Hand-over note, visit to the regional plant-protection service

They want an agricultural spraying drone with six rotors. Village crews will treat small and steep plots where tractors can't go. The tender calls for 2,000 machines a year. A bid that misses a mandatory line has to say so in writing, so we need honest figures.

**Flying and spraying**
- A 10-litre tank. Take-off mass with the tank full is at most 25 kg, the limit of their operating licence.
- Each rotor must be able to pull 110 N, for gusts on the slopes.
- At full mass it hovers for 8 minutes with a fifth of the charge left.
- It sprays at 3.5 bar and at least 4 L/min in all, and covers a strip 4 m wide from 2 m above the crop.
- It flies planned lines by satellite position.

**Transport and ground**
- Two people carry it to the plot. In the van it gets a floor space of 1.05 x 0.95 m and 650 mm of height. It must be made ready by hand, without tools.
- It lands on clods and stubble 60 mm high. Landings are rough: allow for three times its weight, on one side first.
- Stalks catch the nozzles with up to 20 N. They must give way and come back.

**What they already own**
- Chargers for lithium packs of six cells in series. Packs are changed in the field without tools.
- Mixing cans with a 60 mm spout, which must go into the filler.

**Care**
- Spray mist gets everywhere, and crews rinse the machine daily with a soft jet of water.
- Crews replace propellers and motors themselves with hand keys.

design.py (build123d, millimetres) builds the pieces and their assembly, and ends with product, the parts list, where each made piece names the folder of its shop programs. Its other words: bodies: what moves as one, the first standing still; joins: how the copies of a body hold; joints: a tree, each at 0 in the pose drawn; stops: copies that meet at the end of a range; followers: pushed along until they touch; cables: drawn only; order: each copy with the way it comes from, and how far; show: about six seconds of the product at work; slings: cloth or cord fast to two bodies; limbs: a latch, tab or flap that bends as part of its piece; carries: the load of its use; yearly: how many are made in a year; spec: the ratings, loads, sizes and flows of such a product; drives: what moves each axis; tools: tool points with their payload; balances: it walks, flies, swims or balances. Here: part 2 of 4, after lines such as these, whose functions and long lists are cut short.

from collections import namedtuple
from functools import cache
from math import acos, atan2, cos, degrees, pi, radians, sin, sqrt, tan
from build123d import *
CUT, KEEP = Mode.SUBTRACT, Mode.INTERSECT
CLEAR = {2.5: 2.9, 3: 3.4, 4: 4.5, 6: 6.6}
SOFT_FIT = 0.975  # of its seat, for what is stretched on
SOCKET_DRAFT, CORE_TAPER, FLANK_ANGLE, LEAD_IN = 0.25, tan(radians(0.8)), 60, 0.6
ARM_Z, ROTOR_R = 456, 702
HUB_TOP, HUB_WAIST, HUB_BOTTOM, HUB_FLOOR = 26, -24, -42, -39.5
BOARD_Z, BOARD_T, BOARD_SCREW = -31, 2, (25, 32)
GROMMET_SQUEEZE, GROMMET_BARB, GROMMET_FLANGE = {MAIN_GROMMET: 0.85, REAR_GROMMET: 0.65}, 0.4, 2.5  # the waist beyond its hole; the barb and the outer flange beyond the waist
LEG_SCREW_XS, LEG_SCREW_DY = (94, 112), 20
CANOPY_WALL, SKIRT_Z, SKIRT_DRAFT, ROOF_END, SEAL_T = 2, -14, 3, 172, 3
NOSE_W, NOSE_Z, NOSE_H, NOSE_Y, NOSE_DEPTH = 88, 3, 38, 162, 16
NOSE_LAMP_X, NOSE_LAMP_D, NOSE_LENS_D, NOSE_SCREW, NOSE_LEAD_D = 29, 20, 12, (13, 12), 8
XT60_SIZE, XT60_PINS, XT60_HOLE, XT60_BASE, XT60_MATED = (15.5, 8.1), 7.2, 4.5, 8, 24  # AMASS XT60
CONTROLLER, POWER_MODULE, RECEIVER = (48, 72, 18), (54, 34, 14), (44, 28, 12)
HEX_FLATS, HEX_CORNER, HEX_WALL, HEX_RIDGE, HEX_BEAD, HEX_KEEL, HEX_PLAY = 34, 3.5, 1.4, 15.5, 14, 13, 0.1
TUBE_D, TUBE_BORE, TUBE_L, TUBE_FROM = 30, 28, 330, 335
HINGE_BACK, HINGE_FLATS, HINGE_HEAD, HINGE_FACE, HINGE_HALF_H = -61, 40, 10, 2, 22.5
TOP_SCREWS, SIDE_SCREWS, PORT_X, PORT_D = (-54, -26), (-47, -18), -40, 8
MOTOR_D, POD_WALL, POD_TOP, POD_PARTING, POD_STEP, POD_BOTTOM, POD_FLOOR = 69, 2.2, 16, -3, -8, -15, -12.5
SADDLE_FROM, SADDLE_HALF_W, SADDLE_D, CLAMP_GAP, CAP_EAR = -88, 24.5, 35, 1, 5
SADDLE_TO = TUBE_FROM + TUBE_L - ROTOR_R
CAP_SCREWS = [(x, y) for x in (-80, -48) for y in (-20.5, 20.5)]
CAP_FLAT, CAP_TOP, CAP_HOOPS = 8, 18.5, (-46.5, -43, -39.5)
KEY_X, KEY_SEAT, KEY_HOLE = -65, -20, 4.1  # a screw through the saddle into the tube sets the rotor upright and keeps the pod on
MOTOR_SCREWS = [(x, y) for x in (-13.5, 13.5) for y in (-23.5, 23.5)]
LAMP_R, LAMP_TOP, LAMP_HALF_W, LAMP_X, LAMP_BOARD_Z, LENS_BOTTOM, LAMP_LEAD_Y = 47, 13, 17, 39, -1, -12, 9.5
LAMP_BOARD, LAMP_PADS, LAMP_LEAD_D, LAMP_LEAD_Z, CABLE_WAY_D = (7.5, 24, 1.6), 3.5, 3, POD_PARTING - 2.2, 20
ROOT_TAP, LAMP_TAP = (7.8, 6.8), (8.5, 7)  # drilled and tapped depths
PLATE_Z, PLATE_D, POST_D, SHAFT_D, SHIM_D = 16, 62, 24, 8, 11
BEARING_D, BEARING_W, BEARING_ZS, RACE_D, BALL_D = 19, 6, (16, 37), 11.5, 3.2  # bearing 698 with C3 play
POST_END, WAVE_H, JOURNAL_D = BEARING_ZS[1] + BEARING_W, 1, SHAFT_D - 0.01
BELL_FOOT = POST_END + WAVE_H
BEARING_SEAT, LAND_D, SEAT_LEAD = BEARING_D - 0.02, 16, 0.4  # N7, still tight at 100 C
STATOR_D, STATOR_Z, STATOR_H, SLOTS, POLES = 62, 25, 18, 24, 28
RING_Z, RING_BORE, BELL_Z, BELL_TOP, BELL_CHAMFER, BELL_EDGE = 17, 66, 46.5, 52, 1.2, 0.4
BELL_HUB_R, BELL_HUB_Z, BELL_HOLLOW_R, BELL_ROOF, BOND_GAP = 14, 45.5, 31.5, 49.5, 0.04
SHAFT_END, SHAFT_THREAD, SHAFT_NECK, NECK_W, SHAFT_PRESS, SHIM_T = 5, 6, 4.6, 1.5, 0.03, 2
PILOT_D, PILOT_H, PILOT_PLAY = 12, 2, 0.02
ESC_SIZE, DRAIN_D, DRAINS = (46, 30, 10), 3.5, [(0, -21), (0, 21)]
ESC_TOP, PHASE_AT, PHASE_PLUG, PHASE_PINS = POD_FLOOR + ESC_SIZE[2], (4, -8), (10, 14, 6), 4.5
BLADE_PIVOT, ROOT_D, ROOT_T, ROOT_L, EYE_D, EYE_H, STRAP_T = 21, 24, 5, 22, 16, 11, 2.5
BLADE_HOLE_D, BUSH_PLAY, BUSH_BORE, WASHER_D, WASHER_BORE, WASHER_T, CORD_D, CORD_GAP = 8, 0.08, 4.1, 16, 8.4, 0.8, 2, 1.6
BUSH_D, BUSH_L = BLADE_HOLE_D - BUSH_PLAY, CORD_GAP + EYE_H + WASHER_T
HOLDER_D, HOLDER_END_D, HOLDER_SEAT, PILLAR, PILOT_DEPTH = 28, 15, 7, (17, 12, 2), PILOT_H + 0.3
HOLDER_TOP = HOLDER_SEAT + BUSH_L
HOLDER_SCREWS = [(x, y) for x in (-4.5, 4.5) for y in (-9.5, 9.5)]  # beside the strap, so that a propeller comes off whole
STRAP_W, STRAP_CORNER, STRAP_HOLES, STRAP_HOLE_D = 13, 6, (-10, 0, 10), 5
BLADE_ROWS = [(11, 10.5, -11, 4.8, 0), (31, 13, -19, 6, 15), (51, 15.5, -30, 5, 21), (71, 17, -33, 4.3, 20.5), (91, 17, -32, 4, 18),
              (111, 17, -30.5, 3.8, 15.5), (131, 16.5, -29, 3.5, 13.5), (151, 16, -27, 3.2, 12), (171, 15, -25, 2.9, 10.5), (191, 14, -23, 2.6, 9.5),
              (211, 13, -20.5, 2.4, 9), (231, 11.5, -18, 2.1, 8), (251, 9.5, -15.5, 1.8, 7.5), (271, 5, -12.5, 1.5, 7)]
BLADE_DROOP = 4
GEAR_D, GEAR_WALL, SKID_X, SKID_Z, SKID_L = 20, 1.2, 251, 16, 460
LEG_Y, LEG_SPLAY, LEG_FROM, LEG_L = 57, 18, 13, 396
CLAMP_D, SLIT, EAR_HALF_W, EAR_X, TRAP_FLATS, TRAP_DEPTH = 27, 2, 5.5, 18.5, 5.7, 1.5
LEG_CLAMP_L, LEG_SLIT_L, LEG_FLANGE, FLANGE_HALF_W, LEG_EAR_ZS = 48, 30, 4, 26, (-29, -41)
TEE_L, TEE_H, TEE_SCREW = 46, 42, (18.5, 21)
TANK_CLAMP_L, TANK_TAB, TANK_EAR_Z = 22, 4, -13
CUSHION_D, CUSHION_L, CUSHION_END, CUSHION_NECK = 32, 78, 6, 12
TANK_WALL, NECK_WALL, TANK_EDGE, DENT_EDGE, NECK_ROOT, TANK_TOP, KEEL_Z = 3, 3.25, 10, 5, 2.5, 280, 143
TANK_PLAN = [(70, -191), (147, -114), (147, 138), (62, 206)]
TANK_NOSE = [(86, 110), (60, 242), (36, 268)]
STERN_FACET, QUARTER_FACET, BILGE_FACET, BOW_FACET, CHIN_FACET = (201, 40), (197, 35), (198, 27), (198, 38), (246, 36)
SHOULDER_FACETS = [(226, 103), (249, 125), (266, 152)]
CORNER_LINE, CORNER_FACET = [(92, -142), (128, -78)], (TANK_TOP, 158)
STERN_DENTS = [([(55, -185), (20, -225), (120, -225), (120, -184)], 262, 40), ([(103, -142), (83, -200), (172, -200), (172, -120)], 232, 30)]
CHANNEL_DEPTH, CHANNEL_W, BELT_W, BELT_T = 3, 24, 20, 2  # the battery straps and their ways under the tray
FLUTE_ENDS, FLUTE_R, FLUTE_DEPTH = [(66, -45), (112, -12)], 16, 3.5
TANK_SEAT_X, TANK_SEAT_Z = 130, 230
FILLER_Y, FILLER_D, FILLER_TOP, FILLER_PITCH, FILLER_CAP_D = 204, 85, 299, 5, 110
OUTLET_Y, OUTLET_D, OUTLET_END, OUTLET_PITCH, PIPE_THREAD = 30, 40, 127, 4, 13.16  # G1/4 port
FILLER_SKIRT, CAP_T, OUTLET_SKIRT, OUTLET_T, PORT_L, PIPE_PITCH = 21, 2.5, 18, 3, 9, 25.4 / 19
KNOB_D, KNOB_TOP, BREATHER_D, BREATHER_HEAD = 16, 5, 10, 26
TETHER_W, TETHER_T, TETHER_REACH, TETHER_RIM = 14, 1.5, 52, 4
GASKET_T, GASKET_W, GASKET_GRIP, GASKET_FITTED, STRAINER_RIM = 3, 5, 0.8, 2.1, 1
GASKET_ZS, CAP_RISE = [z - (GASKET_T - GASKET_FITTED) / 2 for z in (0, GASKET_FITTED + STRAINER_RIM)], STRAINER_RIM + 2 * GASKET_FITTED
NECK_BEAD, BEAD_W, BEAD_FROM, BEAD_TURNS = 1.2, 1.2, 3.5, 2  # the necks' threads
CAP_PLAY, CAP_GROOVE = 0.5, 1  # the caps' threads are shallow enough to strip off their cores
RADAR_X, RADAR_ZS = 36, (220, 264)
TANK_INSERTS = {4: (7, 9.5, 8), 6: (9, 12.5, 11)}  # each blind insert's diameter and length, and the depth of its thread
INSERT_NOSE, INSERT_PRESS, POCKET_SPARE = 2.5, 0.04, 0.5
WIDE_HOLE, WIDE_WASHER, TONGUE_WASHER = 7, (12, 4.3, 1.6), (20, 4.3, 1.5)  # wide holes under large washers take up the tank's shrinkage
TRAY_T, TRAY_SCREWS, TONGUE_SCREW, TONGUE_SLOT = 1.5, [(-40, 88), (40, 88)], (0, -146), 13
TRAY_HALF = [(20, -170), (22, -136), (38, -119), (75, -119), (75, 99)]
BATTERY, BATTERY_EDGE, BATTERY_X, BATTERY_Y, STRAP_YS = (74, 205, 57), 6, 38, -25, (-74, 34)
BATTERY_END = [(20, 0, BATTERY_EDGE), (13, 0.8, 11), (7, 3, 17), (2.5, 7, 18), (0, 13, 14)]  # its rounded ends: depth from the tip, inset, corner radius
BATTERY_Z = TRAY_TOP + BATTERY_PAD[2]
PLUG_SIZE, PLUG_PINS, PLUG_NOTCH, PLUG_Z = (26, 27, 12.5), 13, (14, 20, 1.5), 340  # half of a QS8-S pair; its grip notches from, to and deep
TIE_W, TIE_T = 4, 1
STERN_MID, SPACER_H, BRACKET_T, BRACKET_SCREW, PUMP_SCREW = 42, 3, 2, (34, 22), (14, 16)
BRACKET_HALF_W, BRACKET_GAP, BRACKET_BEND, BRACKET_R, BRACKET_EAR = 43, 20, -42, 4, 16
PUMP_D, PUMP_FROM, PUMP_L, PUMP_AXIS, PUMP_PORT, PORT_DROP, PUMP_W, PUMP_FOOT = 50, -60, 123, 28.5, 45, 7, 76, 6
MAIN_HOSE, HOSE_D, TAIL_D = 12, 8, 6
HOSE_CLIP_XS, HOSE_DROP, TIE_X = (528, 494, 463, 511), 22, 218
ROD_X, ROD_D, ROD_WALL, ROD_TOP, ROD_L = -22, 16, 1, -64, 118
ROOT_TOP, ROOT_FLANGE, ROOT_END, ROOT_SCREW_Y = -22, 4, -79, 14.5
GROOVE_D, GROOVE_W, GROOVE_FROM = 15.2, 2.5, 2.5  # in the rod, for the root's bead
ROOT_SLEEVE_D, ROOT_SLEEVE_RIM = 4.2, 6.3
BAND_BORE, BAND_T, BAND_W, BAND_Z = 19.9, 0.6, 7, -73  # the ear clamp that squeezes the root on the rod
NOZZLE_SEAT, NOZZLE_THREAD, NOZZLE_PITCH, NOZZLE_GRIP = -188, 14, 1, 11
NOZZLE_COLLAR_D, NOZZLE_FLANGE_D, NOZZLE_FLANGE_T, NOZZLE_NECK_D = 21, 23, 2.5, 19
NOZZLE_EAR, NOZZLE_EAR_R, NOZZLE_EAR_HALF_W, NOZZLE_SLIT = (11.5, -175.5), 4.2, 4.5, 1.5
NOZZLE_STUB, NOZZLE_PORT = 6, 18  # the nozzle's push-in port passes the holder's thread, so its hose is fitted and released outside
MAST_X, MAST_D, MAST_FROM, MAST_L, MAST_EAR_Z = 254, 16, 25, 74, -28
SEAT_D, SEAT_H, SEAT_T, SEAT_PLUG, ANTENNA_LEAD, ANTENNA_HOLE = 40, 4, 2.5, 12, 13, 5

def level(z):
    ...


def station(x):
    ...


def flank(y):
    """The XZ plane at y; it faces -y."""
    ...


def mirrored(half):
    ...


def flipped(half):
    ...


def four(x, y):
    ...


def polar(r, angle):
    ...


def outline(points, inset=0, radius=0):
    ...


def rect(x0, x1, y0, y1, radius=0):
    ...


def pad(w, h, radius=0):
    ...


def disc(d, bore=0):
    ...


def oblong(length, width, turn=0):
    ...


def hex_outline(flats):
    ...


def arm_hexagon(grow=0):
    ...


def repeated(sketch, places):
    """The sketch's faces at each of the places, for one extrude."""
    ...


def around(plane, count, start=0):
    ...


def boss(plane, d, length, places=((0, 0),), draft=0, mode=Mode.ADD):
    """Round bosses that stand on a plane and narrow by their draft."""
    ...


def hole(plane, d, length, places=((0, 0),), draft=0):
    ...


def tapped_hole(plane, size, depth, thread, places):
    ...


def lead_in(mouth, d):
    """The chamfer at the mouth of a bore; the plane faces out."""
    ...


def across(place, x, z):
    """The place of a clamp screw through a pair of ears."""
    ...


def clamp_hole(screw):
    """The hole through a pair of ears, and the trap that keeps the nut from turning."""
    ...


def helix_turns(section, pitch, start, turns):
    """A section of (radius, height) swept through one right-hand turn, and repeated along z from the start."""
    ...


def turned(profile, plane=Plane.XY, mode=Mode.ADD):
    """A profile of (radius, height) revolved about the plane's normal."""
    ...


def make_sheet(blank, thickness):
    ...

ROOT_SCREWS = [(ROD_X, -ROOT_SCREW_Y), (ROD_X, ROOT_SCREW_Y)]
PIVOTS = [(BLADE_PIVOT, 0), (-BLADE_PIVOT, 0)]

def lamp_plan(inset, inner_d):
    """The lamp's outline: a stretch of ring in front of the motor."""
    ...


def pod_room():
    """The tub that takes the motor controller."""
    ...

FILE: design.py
def pod_casting():
    r, top = MOTOR_D / 2, -CLAMP_GAP / 2
    neck = outline(flipped([(-15, 30), (-44, SADDLE_HALF_W), (SADDLE_FROM, SADDLE_HALF_W)]), radius=3)
    with BuildPart() as fins:
        extrude(repeated(rect(r - 6, r + 1, -1.2, 1.2), [level(POD_STEP + 1).location * Rot(0, 0, s * a) for a in range(36, 133, 8) for s in (1, -1)]), -8, taper=2)
        turned([(0, POD_STEP + 1), (r - 0.3, POD_STEP + 1), (r - 0.5, POD_STEP - 3), (r - 3.2, POD_BOTTOM + 0.2), (0, POD_BOTTOM + 0.2)], mode=KEEP)
    with BuildPart() as saddle:
        extrude(repeated(pad(2.6, 2 * r), [Pos(x, 0, POD_PARTING) for x in range(SADDLE_FROM + 3, -28, 5)]), -18, taper=1.5)
        extrude(station(SADDLE_FROM) * outline(mirrored([(SADDLE_HALF_W - 0.4, 0), (SADDLE_HALF_W - 1, -12), (13, -19.5)])), 65, mode=KEEP)
        boss(station(SADDLE_FROM + 0.3), SADDLE_D, 60)
        split(bisect_by=level(POD_PARTING), keep=Keep.BOTTOM)
        extrude(level(POD_PARTING) * neck, top - POD_PARTING, taper=2)
        extrude(level(POD_PARTING) * neck, -3.5, taper=2)
        boss(level(POD_PARTING), 7, -7, CAP_SCREWS, 2)
        boss(level(KEY_SEAT), 9, 5, [(KEY_X, 0)], -3)
    with BuildPart() as pod:
        turned([(0, POD_BOTTOM), (r - 4.6, POD_BOTTOM), (r - 3.8, POD_BOTTOM + 1), (r - 3.5, POD_STEP), (r - 0.1, POD_STEP), (r + 0.1, POD_PARTING), (r - 0.4, POD_TOP), (0, POD_TOP)])
        add(fins.part)
        add(saddle.part)
        extrude(level(POD_PARTING) * rect(SADDLE_TO - 0.1, -25, -SADDLE_D / 2, SADDLE_D / 2, 2), POD_TOP - POD_PARTING, taper=1)
        extrude(level(POD_PARTING) * lamp_plan(0, MOTOR_D - 6), LAMP_TOP - POD_PARTING, taper=3)
        extrude(level(POD_PARTING) * lamp_plan(2, MOTOR_D + 0.4), LAMP_TOP - POD_PARTING - 2, taper=2.5, mode=CUT)
        boss(level(LAMP_BOARD_Z + LAMP_BOARD[2]), 5.2, 11, [(LAMP_X, 0)], -1.5)
        # Seat of the drop rod
        extrude(Pos(ROD_X, 0, POD_BOTTOM + 1) * oblong(2 * ROOT_SCREW_Y + 7.5, 7.5, 90), ROOT_TOP - POD_BOTTOM - 1, taper=2)
        extrude(Pos(ROD_X, 0, POD_BOTTOM + 1) * oblong(22, 3.5), ROOT_TOP - POD_BOTTOM - 1, taper=2)
        add(pod_room(), mode=CUT)
        boss(level(POD_FLOOR), 11.8, PLATE_Z - POD_FLOOR, MOTOR_SCREWS, 1.5)
        webs = [Plane((x, y, POD_STEP + 1), (x, y, 0), (0, 0, 1)).location for x, y in MOTOR_SCREWS]
        extrude(repeated(rect(0, 6.2, -5.2, 5.2), webs), PLATE_Z - POD_STEP - 1.5, taper=1.5)
        hole(level(POD_BOTTOM - 1), 8, PLATE_Z - 3 - POD_BOTTOM + 1, MOTOR_SCREWS, 1.6)
        hole(station(SADDLE_TO), TUBE_D, SADDLE_FROM - SADDLE_TO - 1)
        hole(station(SADDLE_TO - 1), CABLE_WAY_D, 12, draft=2)
    return pod.part


@cache
def make_pod_base():
    with BuildPart() as pod:
        add(pod_casting())
        hole(Plane.XY, 3, -20, CAP_SCREWS)
        hole(Plane.XY, 4, KEY_SEAT, [(KEY_X, 0)])
        hole(level(PLATE_Z), CLEAR[3], -4, MOTOR_SCREWS)
        hole(level(POD_BOTTOM), DRAIN_D, POD_FLOOR - POD_BOTTOM, DRAINS)
        tapped_hole(level(ROOT_TOP), 3, *ROOT_TAP, ROOT_SCREWS)
        tapped_hole(level(LAMP_BOARD_Z + LAMP_BOARD[2]), 2.5, *LAMP_TAP, [(LAMP_X, 0)])
        hole(station(LAMP_R), LAMP_LEAD_D, -23, [(LAMP_LEAD_Y, LAMP_LEAD_Z)])
    return pod.part


def make_clamp_cap():
    r, foot, end = SADDLE_D / 2, CLAMP_GAP / 2, SADDLE_TO - 0.5
    hoops = [p for x in CAP_HOOPS for p in ((r, x - 1.1), (CAP_TOP, x - 0.7), (CAP_TOP, x + 0.7), (r, x + 1.1))]
    facets = outline(mirrored([(r, 0), (r - 0.8, 9), (CAP_FLAT, CAP_TOP)]))
    with BuildPart() as cap:
        extrude(station(SADDLE_FROM) * facets, end - SADDLE_FROM)
        extrude(rect(SADDLE_FROM + 1, CAP_HOOPS[0] - 2.5, -r - 1, r + 1), CAP_TOP, taper=2, mode=KEEP)
        turned([(0, SADDLE_FROM), (r, SADDLE_FROM + 0.5), *hoops, (r, end - 0.5), (0, end)], Plane.YZ)
        split(bisect_by=level(foot))
        extrude(level(foot) * rect(SADDLE_FROM + 2, SADDLE_TO - 5, -SADDLE_HALF_W, SADDLE_HALF_W, 4), CAP_EAR - foot, taper=3)
        hole(station(SADDLE_FROM), TUBE_D, end - SADDLE_FROM)
        hole(level(CAP_EAR), 6.2, 12, CAP_SCREWS, -2)
        hole(level(foot), CLEAR[3], CAP_EAR, CAP_SCREWS, -2)
    return cap.part


def lens_room():
    """The hollow of the cup, and the notch for the lamp's leads in its back wall."""
    with BuildPart() as room:
        extrude(level(POD_PARTING) * lamp_plan(1.6, MOTOR_D + 3), LENS_BOTTOM - POD_PARTING + 1.6, taper=4)
        extrude(level(POD_PARTING) * Pos(MOTOR_D / 2, LAMP_LEAD_Y) * pad(6, LAMP_LEAD_D), LAMP_LEAD_Z - POD_PARTING - 0.8, taper=4)
    return room.part


def make_lamp_lens():
    with BuildPart() as lens:
        extrude(level(POD_PARTING) * lamp_plan(0, MOTOR_D + 0.4), LENS_BOTTOM - POD_PARTING, taper=4)
        add(lens_room(), mode=CUT)
        boss(level(LENS_BOTTOM + 1), 5.8, LAMP_BOARD_Z - LENS_BOTTOM - 1, [(LAMP_X, 0)], 1)
        hole(level(LENS_BOTTOM), CLEAR[2.5], 12, [(LAMP_X, 0)])
    return lens.part


def make_lamp_board():
    with BuildPart() as board:
        extrude(pad(*LAMP_BOARD[:2]), LAMP_BOARD[2])
        hole(Plane.XY, 2.7, LAMP_BOARD[2])
    return board.part


def motor_base_form(stock=0):
    """The plate and post; with stock, as cast."""
    r, post, seat, lean = PLATE_D / 2, POST_D / 2 + stock, BEARING_SEAT / 2 - stock, stock * 0.8
    low, high, land = PLATE_Z - stock, POST_END + stock, LAND_D / 2 - stock
    with BuildPart() as base:
        turned([(seat, low), (r + lean / 20, low), (r - 0.1, PLATE_Z + 2.5), (POST_D / 2 + 3, PLATE_Z + 2.5), (POST_D / 2 + 2, PLATE_Z + 3.5),
                (POST_D / 2 + 1.8, STATOR_Z + stock), (post + lean, STATOR_Z + stock),
                *([(post, high), (seat, high)] if stock else [(post, high - 0.5), (post - 0.5, high), (seat + SEAT_LEAD, high), (seat, high - SEAT_LEAD)]),
                (seat - lean, BEARING_ZS[1] + stock), (land, BEARING_ZS[1] + stock),
                (land - lean, PLATE_Z + BEARING_W - stock), (seat - lean, PLATE_Z + BEARING_W - stock)])
        boss(level(PLATE_Z + 2), 7, 3.5, MOTOR_SCREWS, 3)
        hole(level(PLATE_Z - 1), 10, 4, [(21, 0), (-21, 0), (0, 21), (0, -21)], -3)
    return base.part


def make_motor_base():
    with BuildPart() as base:
        add(motor_base_form())
        hole(level(PLATE_Z), BEARING_SEAT + 2 * SEAT_LEAD, 0.5, draft=45)
        hole(level(PLATE_Z), 3, 6, MOTOR_SCREWS)
    return base.part


def make_bell():
    r, bore, spigot = MOTOR_D / 2, SHAFT_D / 2, (RING_BORE - BOND_GAP) / 2
    with BuildPart() as bell:
        turned([(bore, BELL_FOOT), (spigot - BELL_EDGE, BELL_FOOT), (spigot, BELL_FOOT + BELL_EDGE), (spigot, BELL_Z), (r - BELL_EDGE, BELL_Z), (r, BELL_Z + BELL_EDGE),
                (r, BELL_TOP - BELL_CHAMFER), (r - BELL_CHAMFER, BELL_TOP), (bore, BELL_TOP)])
        for inner, floor in ((SHIM_D / 2, BELL_HUB_Z), (BELL_HUB_R, BELL_ROOF)):
            extrude(level(BELL_FOOT) * disc(2 * BELL_HOLLOW_R, 2 * inner), floor - BELL_FOOT, mode=CUT)
        hole(level(BELL_TOP), 3, -8, HOLDER_SCREWS)
    return bell.part


def shaft_profile():
    """From the threaded tip to the head that centres the blade holder, as (radius, height)."""
    tip, journal, seat, head = SHAFT_THREAD / 2, JOURNAL_D / 2, (SHAFT_D + SHAFT_PRESS) / 2, (PILOT_D - PILOT_PLAY) / 2
    return [(tip - 0.6, SHAFT_END), (tip, SHAFT_END + 0.6), (tip, PLATE_Z), (journal - 0.3, PLATE_Z), (journal, PLATE_Z + 0.3), (journal, BELL_FOOT - 0.5), (seat, BELL_FOOT),
            (seat, BELL_TOP), (head, BELL_TOP), (head, BELL_TOP + PILOT_H)]


def make_shaft():
    with BuildPart() as shaft:
        turned([(0, SHAFT_END), *shaft_profile(), (0, BELL_TOP + PILOT_H)])
        extrude(level(PLATE_Z) * disc(SHAFT_D, SHAFT_NECK), -NECK_W, mode=CUT)
    return shaft.part


def make_tube(d, wall, length):
    with BuildPart() as tube:
        extrude(disc(d, d - 2 * wall), length)
    return tube.part


def holder_plan():
    with BuildSketch() as plan:
        Circle(HOLDER_D / 2)
        with Locations(PIVOTS):
            Circle(HOLDER_END_D / 2)
        touch = degrees(acos((HOLDER_D - HOLDER_END_D) / 2 / BLADE_PIVOT))
        x, y = polar(HOLDER_END_D / 2, touch)
        add(outline(mirrored(flipped([polar(HOLDER_D / 2, touch), (BLADE_PIVOT + x, y)]))))
    return plan.sketch


def make_blade_holder():
    with BuildPart() as holder:
        extrude(holder_plan(), HOLDER_SEAT)
        # The pillar carries the strap and stops the folded blades
        extrude(pad(*PILLAR), HOLDER_TOP)
        hole(Plane.XY, PILOT_D, PILOT_DEPTH)
        hole(Plane.XY, PILOT_D + 2 * SEAT_LEAD, 2 * SEAT_LEAD, draft=45)
        hole(Plane.XY, CLEAR[3], HOLDER_SEAT, HOLDER_SCREWS)
        hole(Plane.XY, 4, HOLDER_SEAT, PIVOTS)
    return holder.part


def make_blade_bush():
    return make_sheet(disc(BUSH_D, BUSH_BORE), BUSH_L)


def make_blade_strap():
    with BuildPart() as strap:
        extrude(pad(2 * BLADE_PIVOT + STRAP_W, STRAP_W, STRAP_CORNER), STRAP_T)
        hole(Plane.XY, BUSH_BORE, STRAP_T, PIVOTS)
        hole(Plane.XY, STRAP_HOLE_D, STRAP_T, [(x, 0) for x in STRAP_HOLES])
    return strap.part


def blade_point(row, hand, along, side):
    """A point of a blade's section: along the chord from 0 to 1, on the upper (1) or lower (-1) face or the camber line (0)."""
    x, lead, trail, thick, pitch = row
    half = 5 * thick * (0.297 * sqrt(along) - 0.126 * along - 0.352 * along ** 2 + 0.284 * along ** 3 - 0.103 * along ** 4) + 0.4 * along  # NACA four-digit
    camber = 0.14 * (lead - trail) * along * (1 - along) * min(pitch / 7, 1)
    y, z, turn = lead + (trail - lead) * along, camber + side * half, radians(pitch)
    return hand * (y * cos(turn) - z * sin(turn)), y * sin(turn) + z * cos(turn) - BLADE_DROOP * (x / BLADE_ROWS[-1][0]) ** 2


def make_blade(hand):
    """hand: 1 turns anticlockwise seen from above, -1 is its mirror image."""
    steps, sections = (1, 0.8, 0.6, 0.4, 0.22, 0.1, 0.03), []
    for row in BLADE_ROWS:
        points = [blade_point(row, hand, t, side) for t, side in [(t, 1) for t in steps] + [(0, 0)] + [(t, -1) for t in reversed(steps)]]
        with BuildSketch(station(row[0])) as section:
            with BuildLine():
                Spline(points)
                Line(points[-1], points[0])
            make_face()
        sections.append(section.sketch)
    with BuildPart() as root:
        extrude(Pos((ROOT_L - ROOT_D / 2) / 2, 0) * oblong(ROOT_L + ROOT_D / 2, ROOT_D), ROOT_T, both=True, taper=1)
        extrude(Plane.XZ * outline(flipped([(0.3 - ROOT_D / 2, ROOT_T / 2), (ROOT_D / 2, ROOT_T / 2), (ROOT_L + 1, 1.6)])), ROOT_D, both=True, mode=KEEP)
        turned(flipped([(0, EYE_H / 2), (EYE_D / 2, EYE_H / 2), (EYE_D / 2 + 0.5, ROOT_T / 2)]))
    with BuildPart() as blade:
        loft(sections)
        add(root.part)
        hole(level(-EYE_H / 2), BLADE_HOLE_D, EYE_H)
    return blade.part


def make_blade_ccw():
    return make_blade(1)


def make_blade_cw():
    return make_blade(-1)


# ---------------------------------------------------------------- landing gear

# The clamps are built along their leg; this plane of theirs lies level in the aircraft.
CLAMP_LEVEL = Plane.XY.rotated((0, LEG_SPLAY, 0))


def leg_x(z):
    return SKID_X - (z - SKID_Z) * tan(radians(LEG_SPLAY))


def leg_run(z):
    return (z - SKID_Z) / cos(radians(LEG_SPLAY))


FLANGE_HOLES = [(x - leg_x(ARM_Z + HUB_BOTTOM), y) for x in LEG_SCREW_XS for y in (-LEG_SCREW_DY, LEG_SCREW_DY)]
TAB_HOLE = (TANK_SEAT_X - leg_x(TANK_SEAT_Z), 0)
LEG_SEAT = LEG_FROM + LEG_L - leg_run(ARM_Z + HUB_BOTTOM)


def make_leg():
    return make_tube(GEAR_D, GEAR_WALL, LEG_L)


def make_skid():
    return make_tube(GEAR_D, GEAR_WALL, SKID_L)


def make_leg_clamp():
    with BuildPart() as clamp:
        extrude(level(14) * outline(flipped([(-34, FLANGE_HALF_W), (-2, FLANGE_HALF_W), (15, 9)]), radius=5), -28, taper=0.55)
        split(bisect_by=CLAMP_LEVEL.offset(-LEG_FLANGE))
        boss(level(-LEG_CLAMP_L), CLAMP_D - 0.8, LEG_CLAMP_L + 8, draft=-0.9)
        loft([level(9) * rect(-32, -11, -1.8, 1.8), level(-34) * rect(-12, -11, -1.1, 1.1)])
        extrude(level(-LEG_CLAMP_L) * rect(8, EAR_X + 5, -EAR_HALF_W, EAR_HALF_W, 1.5), 25)
        split(bisect_by=CLAMP_LEVEL, keep=Keep.BOTTOM)
        hole(level(LEG_SEAT), GEAR_D, -LEG_CLAMP_L)
        lead_in(-level(-LEG_CLAMP_L), GEAR_D)
        hole(level(LEG_SEAT), GEAR_D - 4, 20, draft=-1)
        extrude(level(-LEG_CLAMP_L) * rect(0, 30, -SLIT / 2, SLIT / 2), LEG_SLIT_L, mode=CUT)
        for z in LEG_EAR_ZS:
            clamp_hole(across(Pos(), EAR_X, z))
        hole(CLAMP_LEVEL, CLEAR[4], -LEG_FLANGE, FLANGE_HOLES)
    return clamp.part


def make_tank_clamp():
    reach = TAB_HOLE[0] - 9
    with BuildPart() as channel:
        loft([Pos(0, 0, -drop) * (CLAMP_LEVEL.offset(-TANK_TAB) * rect(reach + 3 - lean, lean - 14.5, -6 - lean, 6 + lean)) for drop, lean in ((0, 0), (25, 0.5))], ruled=True)
        fillet(channel.edges(), 0.9)
    with BuildPart() as clamp:
        extrude(level(22) * rect(reach + 1, -5, -9.5, 9.5, 4), -22 - TANK_CLAMP_L, taper=0.7)
        extrude(CLAMP_LEVEL.location * (Plane.XZ * outline([(reach - 5, 1), (reach - 5, -6), (0, -20), (0, 1)])), 12, both=True, mode=KEEP)
        add(channel.part, mode=CUT)
        boss(level(-TANK_CLAMP_L), CLAMP_D - 0.8, TANK_CLAMP_L + 8, draft=-1.1)
        extrude(level(-TANK_CLAMP_L) * rect(-EAR_HALF_W, EAR_HALF_W, 8, EAR_X + 5, 1.5), TANK_CLAMP_L + 5)
        split(bisect_by=CLAMP_LEVEL, keep=Keep.BOTTOM)
        hole(level(10), GEAR_D, -10 - TANK_CLAMP_L)
        chamfer(clamp.edges(Select.LAST).filter_by(GeomType.ELLIPSE), LEAD_IN)
        extrude(rect(-SLIT / 2, SLIT / 2, 0, 30), TANK_CLAMP_L, both=True, mode=CUT)
        clamp_hole(across(Rot(0, 0, 90), EAR_X, TANK_EAR_Z))
        hole(CLAMP_LEVEL, CLEAR[6], -TANK_TAB, [TAB_HOLE])
    return clamp.part


def make_skid_tee():
    y, z = TEE_SCREW
    with BuildPart() as tee:
        boss(flank(TEE_L / 2), CLAMP_D, TEE_L)
        boss(Plane.XY, CLAMP_D - 0.6, TEE_H)
        extrude(Plane.YZ * outline(mirrored([(TEE_L / 2 - 0.2, 4), (TEE_L / 2 + 0.8, z + 4), (10, TEE_H - 3)]), radius=3), EAR_HALF_W, both=True, taper=2)
        hole(flank(TEE_L), GEAR_D, 2 * TEE_L)
        hole(level(LEG_FROM), GEAR_D, TEE_H)
        hole(Plane.XY, GEAR_D - 2 * GEAR_WALL, LEG_FROM)
        for mouth in (level(TEE_H), flank(-TEE_L / 2), -flank(TEE_L / 2)):
            lead_in(mouth, GEAR_D)
        extrude(pad(SLIT, 2 * TEE_L), TEE_H, mode=CUT)
        for side in (1, -1):
            clamp_hole(across(Rot(0, 0, 90), side * y, z))
    return tee.part


def make_skid_cushion():
    r, bore = CUSHION_D / 2, SOFT_FIT * GEAR_D / 2
    with BuildPart() as cushion:
        turned([(0, 0), (r, 0), (r, CUSHION_L - CUSHION_NECK), (bore + 2.5, CUSHION_L), (bore, CUSHION_L), (bore, CUSHION_END), (0, CUSHION_END)])
        fillet(cushion.edges().filter_by(GeomType.CIRCLE).sort_by(Axis.Z)[0], 5)
    return cushion.part


# ---------------------------------------------------------------- tank

def facet(a, b, z, slope):
    """The plane through the line a-b of the plan at height z, facing out. Its slope counts from the underside: 90 is upright."""
    a, b = Vector(*a, z), Vector(*b, z)
    return Plane(Plane((a + b) / 2, b - a, (0, 0, -1)).location * Rot(-slope, 0, 0))


TANK_RIM = mirrored(TANK_PLAN)
# On the stern's slope: x across, y down the slope, z out of the tank
STERN = Plane(facet(TANK_RIM[-1], TANK_RIM[0], *STERN_FACET).location * Rot(0, 0, 180) * Pos(0, STERN_MID))
BILGE = facet(*TANK_PLAN[1:3], *BILGE_FACET)
FILLER, OUTLET, OVER = Pos(0, FILLER_Y, FILLER_TOP), Pos(0, OUTLET_Y, OUTLET_END), Rot(180, 0, 0)
NECKS = [(FILLER, FILLER_D, FILLER_TOP - TANK_TOP, FILLER_PITCH), (OUTLET * OVER, OUTLET_D, KEEL_Z - OUTLET_END, OUTLET_PITCH)]


def tank_seats():
    """Where the inserts sit, each plane facing out: M4 for the radar, the tray and the pump; M6 for the tank clamps."""
    radar = [Plane((x, TANK_PLAN[0][1], z), (1, 0, 0), (0, -1, 0)) for x in (-RADAR_X, RADAR_X) for z in RADAR_ZS]
    tray = [Plane((x, y, TANK_TOP)) for x, y in (*TRAY_SCREWS, TONGUE_SCREW)]
    pump = [Plane(STERN.location * Pos(p)) for p in four(*BRACKET_SCREW)]
    legs = [Plane((x, y, TANK_SEAT_Z), (1, 0, 0), (0, 0, -1)) for x, y in four(TANK_SEAT_X, LEG_Y)]
    return radar, tray, pump, legs


def insert_rooms(grow):
    """The inserts' rooms; grown by the wall, the closed bosses that cover them inside the tank."""
    *small, legs = tank_seats()
    rooms = []
    for size, seats in ((4, sum(small, [])), (6, legs)):
        d, length, _ = TANK_INSERTS[size]
        with BuildPart() as room:
            boss(level(1), d + 2 * grow, -length - POCKET_SPARE - grow - 1)
            fillet(room.edges().sort_by(Axis.Z)[0], INSERT_NOSE + grow)
        rooms += [seat.location * room.part for seat in seats]
    return rooms


def both_sides(shapes):
    return [*shapes, *(shape.mirror(Plane.YZ) for shape in shapes)]


def tank_block(plan, across_it, beside_it, inset):
    """An upright block with facets across its ends and along both its sides, and all edges round."""
    opposite = [Plane((-p.origin.X, p.origin.Y, p.origin.Z), z_dir=(-p.z_dir.X, p.z_dir.Y, p.z_dir.Z)) for p in beside_it]
    with BuildPart() as block:
        extrude(level(KEEL_Z + TANK_EDGE) * outline(mirrored(plan), TANK_EDGE), TANK_TOP - KEEL_Z - 2 * TANK_EDGE)
        for plane in across_it + beside_it + opposite:
            split(bisect_by=plane.offset(-TANK_EDGE), keep=Keep.BOTTOM)
        offset(amount=TANK_EDGE - inset)
    return block.part


def stern_dents(grow):
    dents = []
    for plan, floor, slope in STERN_DENTS:
        x, y = plan[0]
        with BuildPart() as dent:
            extrude(level(KEEL_Z) * outline(plan, -grow), 170)
            split(bisect_by=facet((x + 10, y + 8), (x, y), floor, slope).offset(grow), keep=Keep.BOTTOM)
            fillet(dent.edges(), DENT_EDGE + grow)
        dents.append(dent.part)
    return both_sides(dents)


def clamp_pockets(grow):
    with BuildPart() as pocket:
        extrude(level(TANK_SEAT_Z + grow) * outline(flipped([(TANK_SEAT_X - 17, -17), (190, -22)]), -grow), -80, taper=-4)
        fillet(pocket.edges(), DENT_EDGE + grow)
    return both_sides([Pos(0, y) * pocket.part for y in (-LEG_Y, LEG_Y)])


def tank_grooves(grow):
    """The straps' channels across the top, and the flutes that stiffen the sloping bottom."""
    floor = TANK_TOP - CHANNEL_DEPTH
    with BuildPart() as channel:
        extrude(Plane.YZ * outline(mirrored([(CHANNEL_W / 2, floor), (CHANNEL_W / 2 + 30, floor + 15), (CHANNEL_W / 2 + 30, floor + 40)]), -grow, DENT_EDGE + grow), 160, both=True)
    start, end = (BILGE.intersect(Axis((x, y, 0), (0, 0, 1))) + BILGE.z_dir * (FLUTE_R - FLUTE_DEPTH) for x, y in FLUTE_ENDS)
    with BuildPart() as flute:
        with BuildSketch(Plane((start + end) / 2, end - start, (end - start).cross(BILGE.z_dir))):
            SlotCenterToCenter((end - start).length, 2 * (FLUTE_R + grow))
            split(bisect_by=Plane.XZ, keep=Keep.BOTTOM)
        revolve(axis=Axis(start, end - start))
    return [*(Pos(0, y) * channel.part for y in STRAP_YS), *both_sides([flute.part])]


def neck_thread(tip):
    """The section of a neck's bead or of its cap's groove. The crest leans, for draft."""
    flank_run = (NECK_BEAD + 0.5) * tan(radians(FLANK_ANGLE / 2))
    return [(tip, -BEAD_W / 2), (tip - 0.12, BEAD_W / 2), (tip - NECK_BEAD - 0.5, BEAD_W / 2 + flank_run), (tip - NECK_BEAD - 0.5, -BEAD_W / 2 - flank_run)]


def tank_neck(d, length, pitch, inset):
    """With its mouth at z = 0: the threaded outside, or the bore; both are round at the root."""
    with BuildPart() as neck:
        boss(Plane.XY, d - 2 * inset, -length - inset)
        boss(level(-length - inset), d + 2 * NECK_ROOT + 2, -1)
        fillet(neck.edges().filter_by(GeomType.CIRCLE).group_by(Axis.Z)[1].sort_by(SortBy.RADIUS)[0], NECK_ROOT + inset)
        if not inset:
            add(helix_turns(neck_thread(d / 2 + NECK_BEAD), pitch, -BEAD_FROM - BEAD_TURNS * pitch, BEAD_TURNS))
    return neck.part


@cache
def tank_form(inset=0, at_necks=0):
    """The outside of the tank, or the room that lies so far within it. The wall is thicker in the necks and over the inserts' pockets."""
    chin = facet(*mirrored(TANK_NOSE[-1:]), *CHIN_FACET)
    sides = [facet(*TANK_PLAN[:2], *QUARTER_FACET), BILGE, facet(*TANK_PLAN[2:], *BOW_FACET), facet(*CORNER_LINE, *CORNER_FACET),
             *(facet(*TANK_PLAN[n:n + 2], *shoulder) for n in (1, 2) for shoulder in SHOULDER_FACETS)]
    with BuildPart() as form:
        add(tank_block(TANK_PLAN, [STERN, chin], sides, inset))
        for dents in (stern_dents(inset), clamp_pockets(inset)):
            add(dents, mode=CUT)
            fillet(form.edges(Select.NEW), DENT_EDGE - inset)
        add(tank_block(TANK_NOSE, [chin], [BILGE], inset))
        add(tank_grooves(inset) + insert_rooms(at_necks), mode=CUT)
        add([mouth * tank_neck(*sizes, at_necks) for mouth, *sizes in NECKS])
    return form.part


def make_tank():
    with BuildPart() as tank:
        add(tank_form())
        add(tank_form(TANK_WALL, NECK_WALL), mode=CUT)
    return tank.part


def cap_thread(neck_d, pitch):
    """The moulded groove, from below the cap's mouth to half a turn beyond the start of the neck's bead."""
    turns, end = BEAD_TURNS + 2, -CAP_RISE - BEAD_FROM + pitch / 2
    add([Rot(0, 0, 180) * turn for turn in helix_turns(neck_thread(neck_d / 2 + CAP_PLAY + CAP_GROOVE), pitch, end - turns * pitch, turns)], mode=CUT)


def make_filler_cap():
    """z = 0 is the face that presses the gasket; the knob takes the breather and the tether's eye."""
    r, bore, seat, hem, knob, vent = FILLER_CAP_D / 2, FILLER_D / 2 + CAP_PLAY, (FILLER_D - GASKET_GRIP) / 2, -FILLER_SKIRT, KNOB_D / 2, BREATHER_D / 2
    with BuildPart() as cap:
        turned([(vent, 0), (seat, 0), (seat + 0.05, -GASKET_FITTED), (bore, -GASKET_T), (bore + 0.3, hem + 1.2), (bore + 1.4, hem), (bore + 3, hem), (bore + 3.3, 0),
                (r - 4.2, 0), (r - 3.4, hem), (r, hem), (r - 0.8, 0.5), (r - 3, CAP_T), (knob, CAP_T), (knob - 0.1, KNOB_TOP), (vent, KNOB_TOP)])
        hole(level(hem), 16, FILLER_SKIRT + 4, [polar(r + 6.6, 22.5 * (k + 0.5)) for k in range(16)], -2.2)
        spoke = outline([(16, -4), (40, -27), (47, 0), (40, 27), (16, 4)], radius=4)
        extrude(repeated(spoke, around(level(1.8), 3, 30)), 1, mode=CUT)
        cap_thread(FILLER_D, FILLER_PITCH)
    return cap.part


TETHER_Z = TANK_TOP + 1.3  # on the root of the neck
TETHER_H = FILLER_TOP + CAP_RISE + CAP_T + TETHER_T - TETHER_Z
TETHER_EYES = (FILLER_D + 0.6, KNOB_D + 0.6)


def tether_end(eye):
    with BuildSketch() as end:
        add([disc(eye + 2 * TETHER_RIM), rect(0, TETHER_REACH, -TETHER_W / 2, TETHER_W / 2)])
        Circle(eye / 2, mode=CUT)
    return end.sketch

def make_cap_tether():
    """One eye lies round the filler neck, the other swivels on the cap's knob."""
    with BuildPart() as tether:
        extrude(Pos(TETHER_REACH, 0, TETHER_H / 2) * (Plane.XZ * disc(TETHER_H, TETHER_H - 2 * TETHER_T)), TETHER_W / 2, both=True)
        split(bisect_by=station(TETHER_REACH))
        for z, eye in zip((0, TETHER_H - TETHER_T), TETHER_EYES):
            extrude(level(z) * tether_end(eye), TETHER_T)
    return tether.part


def outlet_cap_moulding():
    bore, hem = OUTLET_D / 2 + CAP_PLAY, -OUTLET_SKIRT
    with BuildPart() as cap:
        turned([(5.3, 0), (bore - 0.08, 0), (bore + 0.22, hem + 1.2), (bore + 1.4, hem), (bore + 3.4, hem), (bore + 2.9, OUTLET_T - 1), (bore + 1.9, OUTLET_T),
                (10.2, OUTLET_T), (10, PORT_L), (5.5, PORT_L)])
        boss(level(hem), 3.2, OUTLET_SKIRT + 1, [polar(bore + 3.2, 30 * k) for k in range(12)], 2)
        cap_thread(OUTLET_D, OUTLET_PITCH)
    return cap.part


def make_outlet_cap():
    with BuildPart() as cap:
        add(outlet_cap_moulding())
        hole(Plane.XY, PIPE_THREAD, PORT_L)
    return cap.part


def make_filler_gasket():
    return make_sheet(disc(FILLER_D, FILLER_D - 2 * GASKET_W), GASKET_T)


def make_outlet_gasket():
    return make_sheet(disc(OUTLET_D, OUTLET_D - 2 * GASKET_W), GASKET_T)


def tray_blank():
    with BuildSketch() as blank:
        add(outline(mirrored(TRAY_HALF), radius=5))
        with Locations(TRAY_SCREWS):
            Circle(WIDE_HOLE / 2, mode=CUT)
        with Locations(TONGUE_SCREW):
            SlotOverall(TONGUE_SLOT, WIDE_HOLE, rotation=90, mode=CUT)
        for side in (1, -1):
            with Locations([(side * BATTERY_X, BATTERY_Y + y) for y in range(-64, 81, 16)]):
                SlotOverall(62, 7, rotation=side * 25, mode=CUT)
    return blank.sketch


def make_battery_tray():
    return make_sheet(tray_blank(), TRAY_T)


PUMP_SCREWS = [(x, PUMP_FOOT + y) for x, y in four(*PUMP_SCREW)]
BRACKET_ANGLE = 90 - STERN_FACET[1]


def bracket_plate():
    with BuildSketch() as plate:
        add(outline(mirrored([(BRACKET_GAP, -24), (BRACKET_GAP, BRACKET_BEND), (BRACKET_HALF_W, BRACKET_BEND), (BRACKET_HALF_W, 33)])))
        fillet([v for v in plate.vertices() if v.Y > BRACKET_BEND + 1], 4)
        with Locations(four(*BRACKET_SCREW)):
            Circle(WIDE_HOLE / 2, mode=CUT)
        with Locations(PUMP_SCREWS):
            Circle(CLEAR[4] / 2, mode=CUT)
    return plate.sketch


def bracket_ears():
    """From the end of the bend, along -y."""
    with BuildSketch() as ears:
        add([rect(BRACKET_GAP, BRACKET_HALF_W, -BRACKET_EAR, 0), rect(-BRACKET_HALF_W, -BRACKET_GAP, -BRACKET_EAR, 0)])
        fillet(ears.vertices().group_by(Axis.Y)[0], 2)
    return ears.sketch


def make_pump_bracket():
    """Its two ears are bent up in front of the stern."""
    bend = Axis((0, BRACKET_BEND, -BRACKET_R), (1, 0, 0))
    with BuildPart() as bracket:
        extrude(bracket_plate(), BRACKET_T)
        revolve(bracket.faces().group_by(Axis.Y)[0], bend, BRACKET_ANGLE)
        add((Pos(0, BRACKET_BEND) * make_sheet(bracket_ears(), BRACKET_T)).rotate(bend, BRACKET_ANGLE))
    return bracket.part


# ---------------------------------------------------------------- drop rods, clips and mast

def hose_window():
    return rect(-3.6, 3.6, ROD_TOP + 1, ROD_TOP + 18, 3)


def make_rod_root():
    with BuildPart() as root:
        extrude(level(ROOT_TOP) * outline(mirrored([(4, -20), (12.5, -6), (12.5, 6), (4, 20)]), radius=4), -ROOT_FLANGE)
        boss(level(ROOT_TOP), 22.6, ROOT_END - ROOT_TOP, draft=1.2)
        seat, bead, top = SOFT_FIT * ROD_D / 2, SOFT_FIT * GROOVE_D / 2, ROD_TOP - GROOVE_FROM
        turned([(0, ROOT_END), (seat, ROOT_END), (seat, top - GROOVE_W), (bead, top - GROOVE_W / 2), (bead, top), (seat, top), (seat, ROD_TOP), (0, ROD_TOP)], mode=CUT)
        hole(level(ROD_TOP), ROD_D - 2 * ROD_WALL, ROOT_TOP - ROOT_FLANGE - ROD_TOP, draft=1)
        extrude(Plane.YZ * hose_window(), -15, mode=CUT)
        hole(level(ROOT_TOP), ROOT_SLEEVE_D, -ROOT_FLANGE, [(0, y) for _, y in ROOT_SCREWS])
    return root.part


def make_drop_rod():
    with BuildPart() as rod:
        add(make_tube(ROD_D, ROD_WALL, ROD_L))
        extrude(level(ROD_L - GROOVE_FROM) * disc(ROD_D + 1, GROOVE_D), -GROOVE_W, mode=CUT)
    return rod.part


NOZZLE_EARS = [Pos(side * NOZZLE_EAR[0], -NOZZLE_EAR_HALF_W, NOZZLE_EAR[1]) * Rot(90, 0, 0) for side in (1, -1)]


def nozzle_holder_moulding():
    """A short collar, slit between two pairs of ears, on a flange and a threaded neck."""
    floor, collar, flange, neck = ROD_TOP - ROD_L, NOZZLE_COLLAR_D / 2, NOZZLE_FLANGE_D / 2, NOZZLE_NECK_D / 2
    top, over, under = floor + NOZZLE_GRIP, floor + 0.5, floor + 0.5 - NOZZLE_FLANGE_T
    with BuildPart() as holder:
        turned([(0, NOZZLE_SEAT), (neck, NOZZLE_SEAT), (neck, under - 1), (flange, under), (flange, over), (collar, over + 0.5), (collar, top), (0, top)])
        extrude(Plane.XZ * Pos(0, NOZZLE_EAR[1]) * oblong(2 * (NOZZLE_EAR[0] + NOZZLE_EAR_R), 2 * NOZZLE_EAR_R), NOZZLE_EAR_HALF_W, both=True, taper=1)
        hole(level(floor), ROD_D, NOZZLE_GRIP)
        lead_in(level(top), ROD_D)
        hole(level(NOZZLE_SEAT), NOZZLE_THREAD - 1.6, floor - NOZZLE_SEAT, draft=1)
        extrude(level(top) * pad(2 * NOZZLE_FLANGE_D, NOZZLE_SLIT), 1.5 - NOZZLE_GRIP, mode=CUT)
        for ear in map(Plane, NOZZLE_EARS):
            hole(ear, CLEAR[2.5], -2 * NOZZLE_EAR_HALF_W)
            hole(ear, 5, collar, draft=-1)
            extrude(ear.offset(TRAP_DEPTH - 2 * NOZZLE_EAR_HALF_W) * Rot(0, 0, 30) * hex_outline(5.2), -collar, taper=-1, mode=CUT)
    return holder.part


def make_nozzle_holder():
    with BuildPart() as holder:
        add(nozzle_holder_moulding())
        hole(level(NOZZLE_SEAT), NOZZLE_THREAD, NOZZLE_STUB)
    return holder.part


def make_double_ring(tube, hose, apart):
    with BuildSketch() as rings:
        Circle(tube / 2 + 1.6)
        add(rect(-3, 3, -apart, 0))
        with Locations((0, -apart)):
            Circle(hose / 2 + 1.6)
            Circle(hose / 2, mode=CUT)
        Circle(SOFT_FIT * tube / 2, mode=CUT)
    with BuildPart() as clip:
        extrude(rings.sketch, 3, both=True)
    return clip.part


def make_hose_clip():
    return make_double_ring(TUBE_D, HOSE_D + 0.4, HOSE_DROP)


def make_leg_clip():
    return make_double_ring(GEAR_D, SOFT_FIT * (HOSE_D + 6), HOSE_DROP)


def make_mast_foot():
    with BuildPart() as foot:
        extrude(Plane.YZ * arm_hexagon(2.5), MAST_D / 2, both=True, taper=1)
        extrude(Plane.YZ * rect(-EAR_HALF_W, EAR_HALF_W, MAST_EAR_Z - 4.5, -15, 1.5), 5, both=True)
        boss(level(15), MAST_D - 0.4, MAST_FROM - 15)
        boss(level(MAST_FROM), MAST_D - 2 * ROD_WALL - 0.1, 16)
        chamfer(foot.edges().sort_by(Axis.Z)[-1], 0.6)
        hole(level(MAST_FROM + 16), 9, -19, draft=1)
        extrude(Plane.YZ * arm_hexagon(), MAST_D, both=True, mode=CUT)
        extrude(pad(2 * MAST_D, SLIT), -40, mode=CUT)
        clamp_hole(across(Pos(), 0, MAST_EAR_Z))
    return foot.part


def make_mast():
    return make_tube(MAST_D, ROD_WALL, MAST_L)


def make_antenna_seat():
    """A flat plate on a hollow plug; z = 0 is the top of the mast."""
    r, plug, under = SEAT_D / 2, MAST_D / 2 - ROD_WALL - 0.05, SEAT_H - SEAT_T
    with BuildPart() as seat:
        turned([(plug - 2.4, -SEAT_PLUG), (plug - 0.15, -SEAT_PLUG), (plug, 0), (MAST_D / 2, 0), (MAST_D / 2 + under, under), (r, under), (r - 0.1, SEAT_H),
                (plug, SEAT_H), (plug - 2.1, under)])
        hole(Plane.XY, ANTENNA_HOLE, SEAT_H, [(ANTENNA_LEAD, 0)])
    return seat.part


# ---------------------------------------------------------------- bought parts

def make_cap_screw(d, length):  # ISO 4762
    head, key = {2.5: (4.5, 2), 3: (5.5, 2.5), 4: (7, 3), 5: (8.5, 4), 6: (10, 5)}[d]
    with BuildPart() as screw:
        turned([(0, -length), (0.38 * d, -length), (d / 2, 0.12 * d - length), (d / 2, 0), (head / 2, 0), (head / 2, 0.9 * d), (0.45 * head, d), (0, d)])
        extrude(level(d) * hex_outline(key), -0.55 * d, mode=CUT)
    return screw.part


def make_button_screw(d, length):  # ISO 7380
    with BuildPart() as screw:
        turned([(0, -length), (0.38 * d, -length), (d / 2, 0.12 * d - length), (d / 2, 0), (0.95 * d, 0), (0.95 * d, 0.08 * d), (0.86 * d, 0.22 * d), (0.4 * d, 0.55 * d), (0, 0.55 * d)])
        extrude(level(0.55 * d) * hex_outline({3: 2, 4: 2.5}[d]), -0.33 * d, mode=CUT)
    return screw.part


def make_tapping_screw():  # 2.9 x 9.5
    with BuildPart() as screw:
        turned([(0, -9.5), (0.3, -9.5), (1.45, -7.2), (1.45, 0), (2.75, 0), (2.75, 1.4), (1.8, 2.4), (0, 2.4)])
        extrude(repeated(pad(3, 0.7), around(level(2.4), 4)[:2]), -1.3, mode=CUT)
    return screw.part


def make_nut(d):  # ISO 10511
    flats, height, collar = {3: (5.5, 2.4, 4), 4: (7, 3.2, 5), 5: (8, 4.7, 6.2), 6: (10, 5.2, 7)}[d]
    with BuildPart() as nut:
        extrude(hex_outline(flats), height)
        boss(level(height), 0.94 * flats, collar - height, draft=15)
        hole(Plane.XY, d, collar)
    return nut.part


def make_plain_nut(d, flats, height):  # ISO 4032
    with BuildPart() as nut:
        extrude(hex_outline(flats), height)
        hole(Plane.XY, d, height)
    return nut.part


def make_washer(d, bore, thickness):
    return make_sheet(disc(d, bore), thickness)


def make_insert(d, length):
    return make_sheet(disc(d + 1, d), -length)


def make_tank_insert(size):
    """z = 0 lies flush with the tank's wall."""
    d, length, depth = TANK_INSERTS[size]
    with BuildPart() as insert:
        boss(Plane.XY, d + INSERT_PRESS, -length)
        fillet(insert.edges().sort_by(Axis.Z)[0], INSERT_NOSE)
        hole(Plane.XY, size, -depth)
    return insert.part


def make_grommet(d, ways):
    """A rubber plug that seals and grips each lead in a way of its own; the slits by which the leads go in close when it is fitted."""
    wall, r = HUB_FLOOR - HUB_BOTTOM, d / 2
    waist = r + GROMMET_SQUEEZE[d]
    barb, flange = waist + GROMMET_BARB, waist + GROMMET_FLANGE
    with BuildPart() as grommet:
        turned([(0, -3), (flange, -3), (flange, 0), (waist, 0), (waist, wall), (barb, wall), (r - 0.5, wall + 2), (0, wall + 2)])
        for x, y, size in ways:
            hole(level(-3), SOFT_FIT * size, wall + 5, [(x, y)])
    return grommet.part


def make_port_grommet():
    r, grip = PORT_D / 2, HEX_KEEL - HINGE_HALF_H
    with BuildPart() as grommet:
        turned([(2, grip - 1.5), (r - 0.5, grip - 1.5), (r + 0.8, grip), (r, grip), (r, 0), (7, 0), (6, 1.6), (2, 1.6)])
    return grommet.part


def make_port_plug():
    with BuildPart() as plug:
        add(make_port_grommet())
        boss(Plane.XY, PORT_D, 1)
    return plug.part


def make_o_ring(bore, cord):
    with BuildPart() as ring:
        Torus((bore + cord) / 2, cord / 2)
    return ring.part


def make_inner_ring():
    with BuildPart() as ring:
        extrude(disc(RACE_D, SHAFT_D), BEARING_W)
        with Locations((0, 0, BEARING_W / 2)):
            Torus((BEARING_D + SHAFT_D) / 4, BALL_D / 2 + 0.02, mode=CUT)
    return ring.part


def make_outer_ring():
    with BuildPart() as ring:
        extrude(disc(BEARING_D, RACE_D), BEARING_W)
        with Locations((0, 0, BEARING_W / 2)):
            Torus((BEARING_D + SHAFT_D) / 4, BALL_D / 2)
    return ring.part


def make_breather():
    """It snaps into the filler cap's knob. Its duckbill lets air in as the tank drains and shuts against the liquid."""
    r, head = BREATHER_D / 2, BREATHER_HEAD / 2
    with BuildPart() as breather:
        turned([(0, -9), (r - 2, -9), (r - 2, -2), (r - 0.5, -2), (r + 0.8, 0), (r + 0.1, 0), (r + 0.1, KNOB_TOP), (head, KNOB_TOP), (head, KNOB_TOP + 1.5), (head - 1, KNOB_TOP + 2.5), (0, KNOB_TOP + 2.5)])
        for side in (1, -1):
            extrude(Plane.XZ * outline([(side * 0.4, -9), (side * r, -9), (side * r, -3)]), r, both=True, mode=CUT)
        hole(level(KNOB_TOP + 2.5), 2, -KNOB_TOP - 9)
    return breather.part


def make_root_clamp():
    with BuildPart() as clamp:
        with BuildSketch(level(BAND_Z)):
            for grow, mode in ((BAND_T, Mode.ADD), (0, CUT)):
                add([disc(BAND_BORE + 2 * grow), rect(-BAND_BORE / 2 - 2.5 - grow, 0, -1 - grow, 1 + grow, 0.4 + grow)], mode=mode)
        extrude(amount=BAND_W)
    return clamp.part


def make_root_sleeve():
    """It takes the screw's load, and its rim squeezes the silicone flange by an eighth."""
    with BuildPart() as sleeve:
        extrude(disc(ROOT_SLEEVE_D, 3.2), ROOT_FLANGE)
        extrude(disc(ROOT_SLEEVE_RIM, 3.2), ROOT_FLANGE / 8)
    return sleeve.part


XT60_POLES, XT60_CONTACT = [(-XT60_PINS / 2, 0), (XT60_PINS / 2, 0)], 3.5


def make_xt60_socket():
    with BuildPart() as socket:
        extrude(pad(*XT60_SIZE, 1), XT60_BASE)
        extrude(xt60_key(), 2 * XT60_BASE - 1)
        hole(level(XT60_BASE), XT60_CONTACT, XT60_BASE, XT60_POLES)
        boss(Plane.XY, XT60_HOLE - 0.2, -BOARD_T - 1, XT60_POLES)
    return socket.part


def xt60_key():
    return outline(flipped([(-6.7, 1.2), (-4.8, 3), (6.7, 3)]))


def make_xt60_plug():
    with BuildPart() as plug:
        extrude(level(XT60_BASE) * pad(*XT60_SIZE, 1), XT60_MATED - XT60_BASE)
        extrude(xt60_key(), 2 * XT60_BASE - 0.5, mode=CUT)
        boss(level(2 * XT60_BASE), XT60_CONTACT + 0.04, -7, XT60_POLES)  # split, sprung pins
    return plug.part


def make_socket_cap():
    with BuildPart() as cap:
        extrude(level(XT60_BASE) * pad(*XT60_SIZE, 1), XT60_BASE + 1)
        extrude(xt60_key(), 2 * XT60_BASE - 0.5, mode=CUT)
    return cap.part


def make_module(size, radius=2):
    with BuildPart() as module:
        extrude(pad(*size[:2], radius), size[2])
        chamfer(module.edges().group_by(Axis.Z)[-1], radius / 2)
    return module.part


def make_flight_controller():
    w, length, h = CONTROLLER
    with BuildPart() as controller:
        add(make_module(CONTROLLER, 3))
        extrude(repeated(pad(w + 3, 6.5), [Pos(0, y, h / 2 - 3) for y in range(-28, 29, 8)]), 6)
    return controller.part


def make_receiver():
    with BuildPart() as receiver:
        add(make_module(RECEIVER))
        for side in (1, -1):
            boss(station(side * RECEIVER[0] / 2), 5, side * 40, [(0, RECEIVER[2] / 2 - 1)], 1)  # aerials
    return receiver.part


def make_nose_camera():
    """The lens barrel on the strip that carries the two lamps."""
    with BuildPart() as camera:
        extrude(level(3) * pad(2 * NOSE_LAMP_X + 10, 13, 2), 2)
        extrude(level(3) * rect(-6, 6, 0, NOSE_SCREW[1] + 3), 2)
        boss(level(5), NOSE_LENS_D + 3, NOSE_DEPTH - CANOPY_WALL - 5)
        boss(level(5), NOSE_LENS_D - 0.4, NOSE_DEPTH - 4)
        hole(level(NOSE_DEPTH + 1), NOSE_LENS_D - 3, -1.5, draft=45)
    return camera.part


def make_nose_lamp():
    return make_sheet(level(5) * disc(NOSE_LAMP_D - 0.4), NOSE_DEPTH - 5)


PHASE_FACE = Plane((*PHASE_AT, ESC_TOP + PHASE_PLUG[2] / 2), (0, 1, 0), (1, 0, 0))
PHASE_POLES = [(n * PHASE_PINS, 0) for n in (-1, 0, 1)]


def make_esc():
    length, w, h = ESC_SIZE
    with BuildPart() as esc:
        extrude(level(POD_FLOOR) * pad(length, w, 6), h)
        extrude(PHASE_FACE * pad(*PHASE_PLUG[1:]), PHASE_PLUG[0])
        hole(PHASE_FACE, XT60_CONTACT, 8, PHASE_POLES)
    return esc.part


def make_phase_plug():
    with BuildPart() as plug:
        extrude(PHASE_FACE * pad(*PHASE_PLUG[1:], 1), -PHASE_PLUG[0])
        boss(PHASE_FACE, XT60_CONTACT + 0.04, 7, PHASE_POLES)  # split, sprung pins
    return plug.part


def make_stator():
    with BuildPart() as stator:
        extrude(level(STATOR_Z) * disc(40, POST_D + 0.05), STATOR_H)
        tooth = outline(flipped([(19, 1.3), (29.3, 1.3), (29.3, 3.2), (STATOR_D / 2 - 0.15, 3.2)]))
        extrude(repeated(tooth, around(level(STATOR_Z), SLOTS)), STATOR_H)
    return stator.part


def make_winding():
    with BuildPart() as winding:
        extrude(repeated(outline(flipped([(20.3, 2.3), (29, 3.4)])), around(level(STATOR_Z - 2.2), SLOTS)), STATOR_H + 4.4)
        extrude(level(STATOR_Z - 3) * disc(49, 33), 2)
        extrude(repeated(rect(19, 30, -1.3, 1.3), around(level(STATOR_Z), SLOTS)), STATOR_H, mode=CUT)
    return winding.part


def make_magnet_ring():
    with BuildPart() as ring:
        extrude(level(RING_Z) * disc(MOTOR_D - 0.4, RING_BORE), BELL_Z - RING_Z)
        extrude(repeated(rect(STATOR_D / 2 + 0.35, RING_BORE / 2 + 0.2, -2.8, 2.8), around(level(STATOR_Z), POLES)), STATOR_H)
    return ring.part


def make_battery():
    w, length, h = BATTERY
    with BuildPart() as battery:
        sections = [Pos(0, depth - length / 2, h / 2) * (Plane.XZ * pad(w - 2 * inset, h - 2 * inset, radius)) for depth, inset, radius in BATTERY_END]
        loft(sections)
        mirror(about=Plane.XZ)
        extrude(sections[0], 2 * BATTERY_END[0][0] - length)
    return battery.part


def make_battery_strap():
    half, under, over = BATTERY_X + BATTERY[0] / 2, TANK_TOP, BATTERY_Z + BATTERY[2]
    with BuildPart() as strap:
        for grow, mode in ((BELT_T, Mode.ADD), (0, CUT)):
            with BuildSketch(Plane.XZ) as loop:
                add(rect(-half - grow, half + grow, under - grow, over + grow))
                fillet(loop.vertices().group_by(Axis.Y)[-1], BATTERY_EDGE + grow)
            extrude(amount=BELT_W / 2, both=True, mode=mode)
        extrude(repeated(pad(12, 24, 2), [Pos(x, 0, over + 1) for x in (-40, 55)]), 2.5)
    return strap.part


def make_battery_plug():
    """Half of a QS8-S pair; it lies along +y from the mating face."""
    (w, length, h), (y0, y1, deep) = PLUG_SIZE, PLUG_NOTCH
    with BuildPart() as plug:
        extrude(outline(mirrored([(w / 2, 0), (w / 2, y0), (w / 2 - deep, y0), (w / 2 - deep, y1), (w / 2, y1), (w / 2, length)])), h)
        extrude(repeated(pad(16, 1.5), [Pos(0, y, h) for y in (9, 13, 17, 21)]), -0.5, mode=CUT)
    return plug.part


def make_plug_tie():
    """Round a leg, and through the grip notches of the plug that lies against it on +x."""
    r, half = GEAR_D / 2, PLUG_SIZE[0] / 2 - PLUG_NOTCH[2]
    with BuildPart() as tie:
        for grow, mode in ((TIE_T, Mode.ADD), (0, CUT)):
            with BuildSketch():
                with BuildLine():
                    sides = Polyline(flipped([polar(r + grow, -98), (r, -half - grow), (r + PLUG_SIZE[2] + grow, -half - grow)]))
                    ThreePointArc(sides @ 1, (-r - grow, 0), sides @ 0)
                make_face()
            extrude(amount=TIE_W / 2, both=True, mode=mode)
    return tie.part
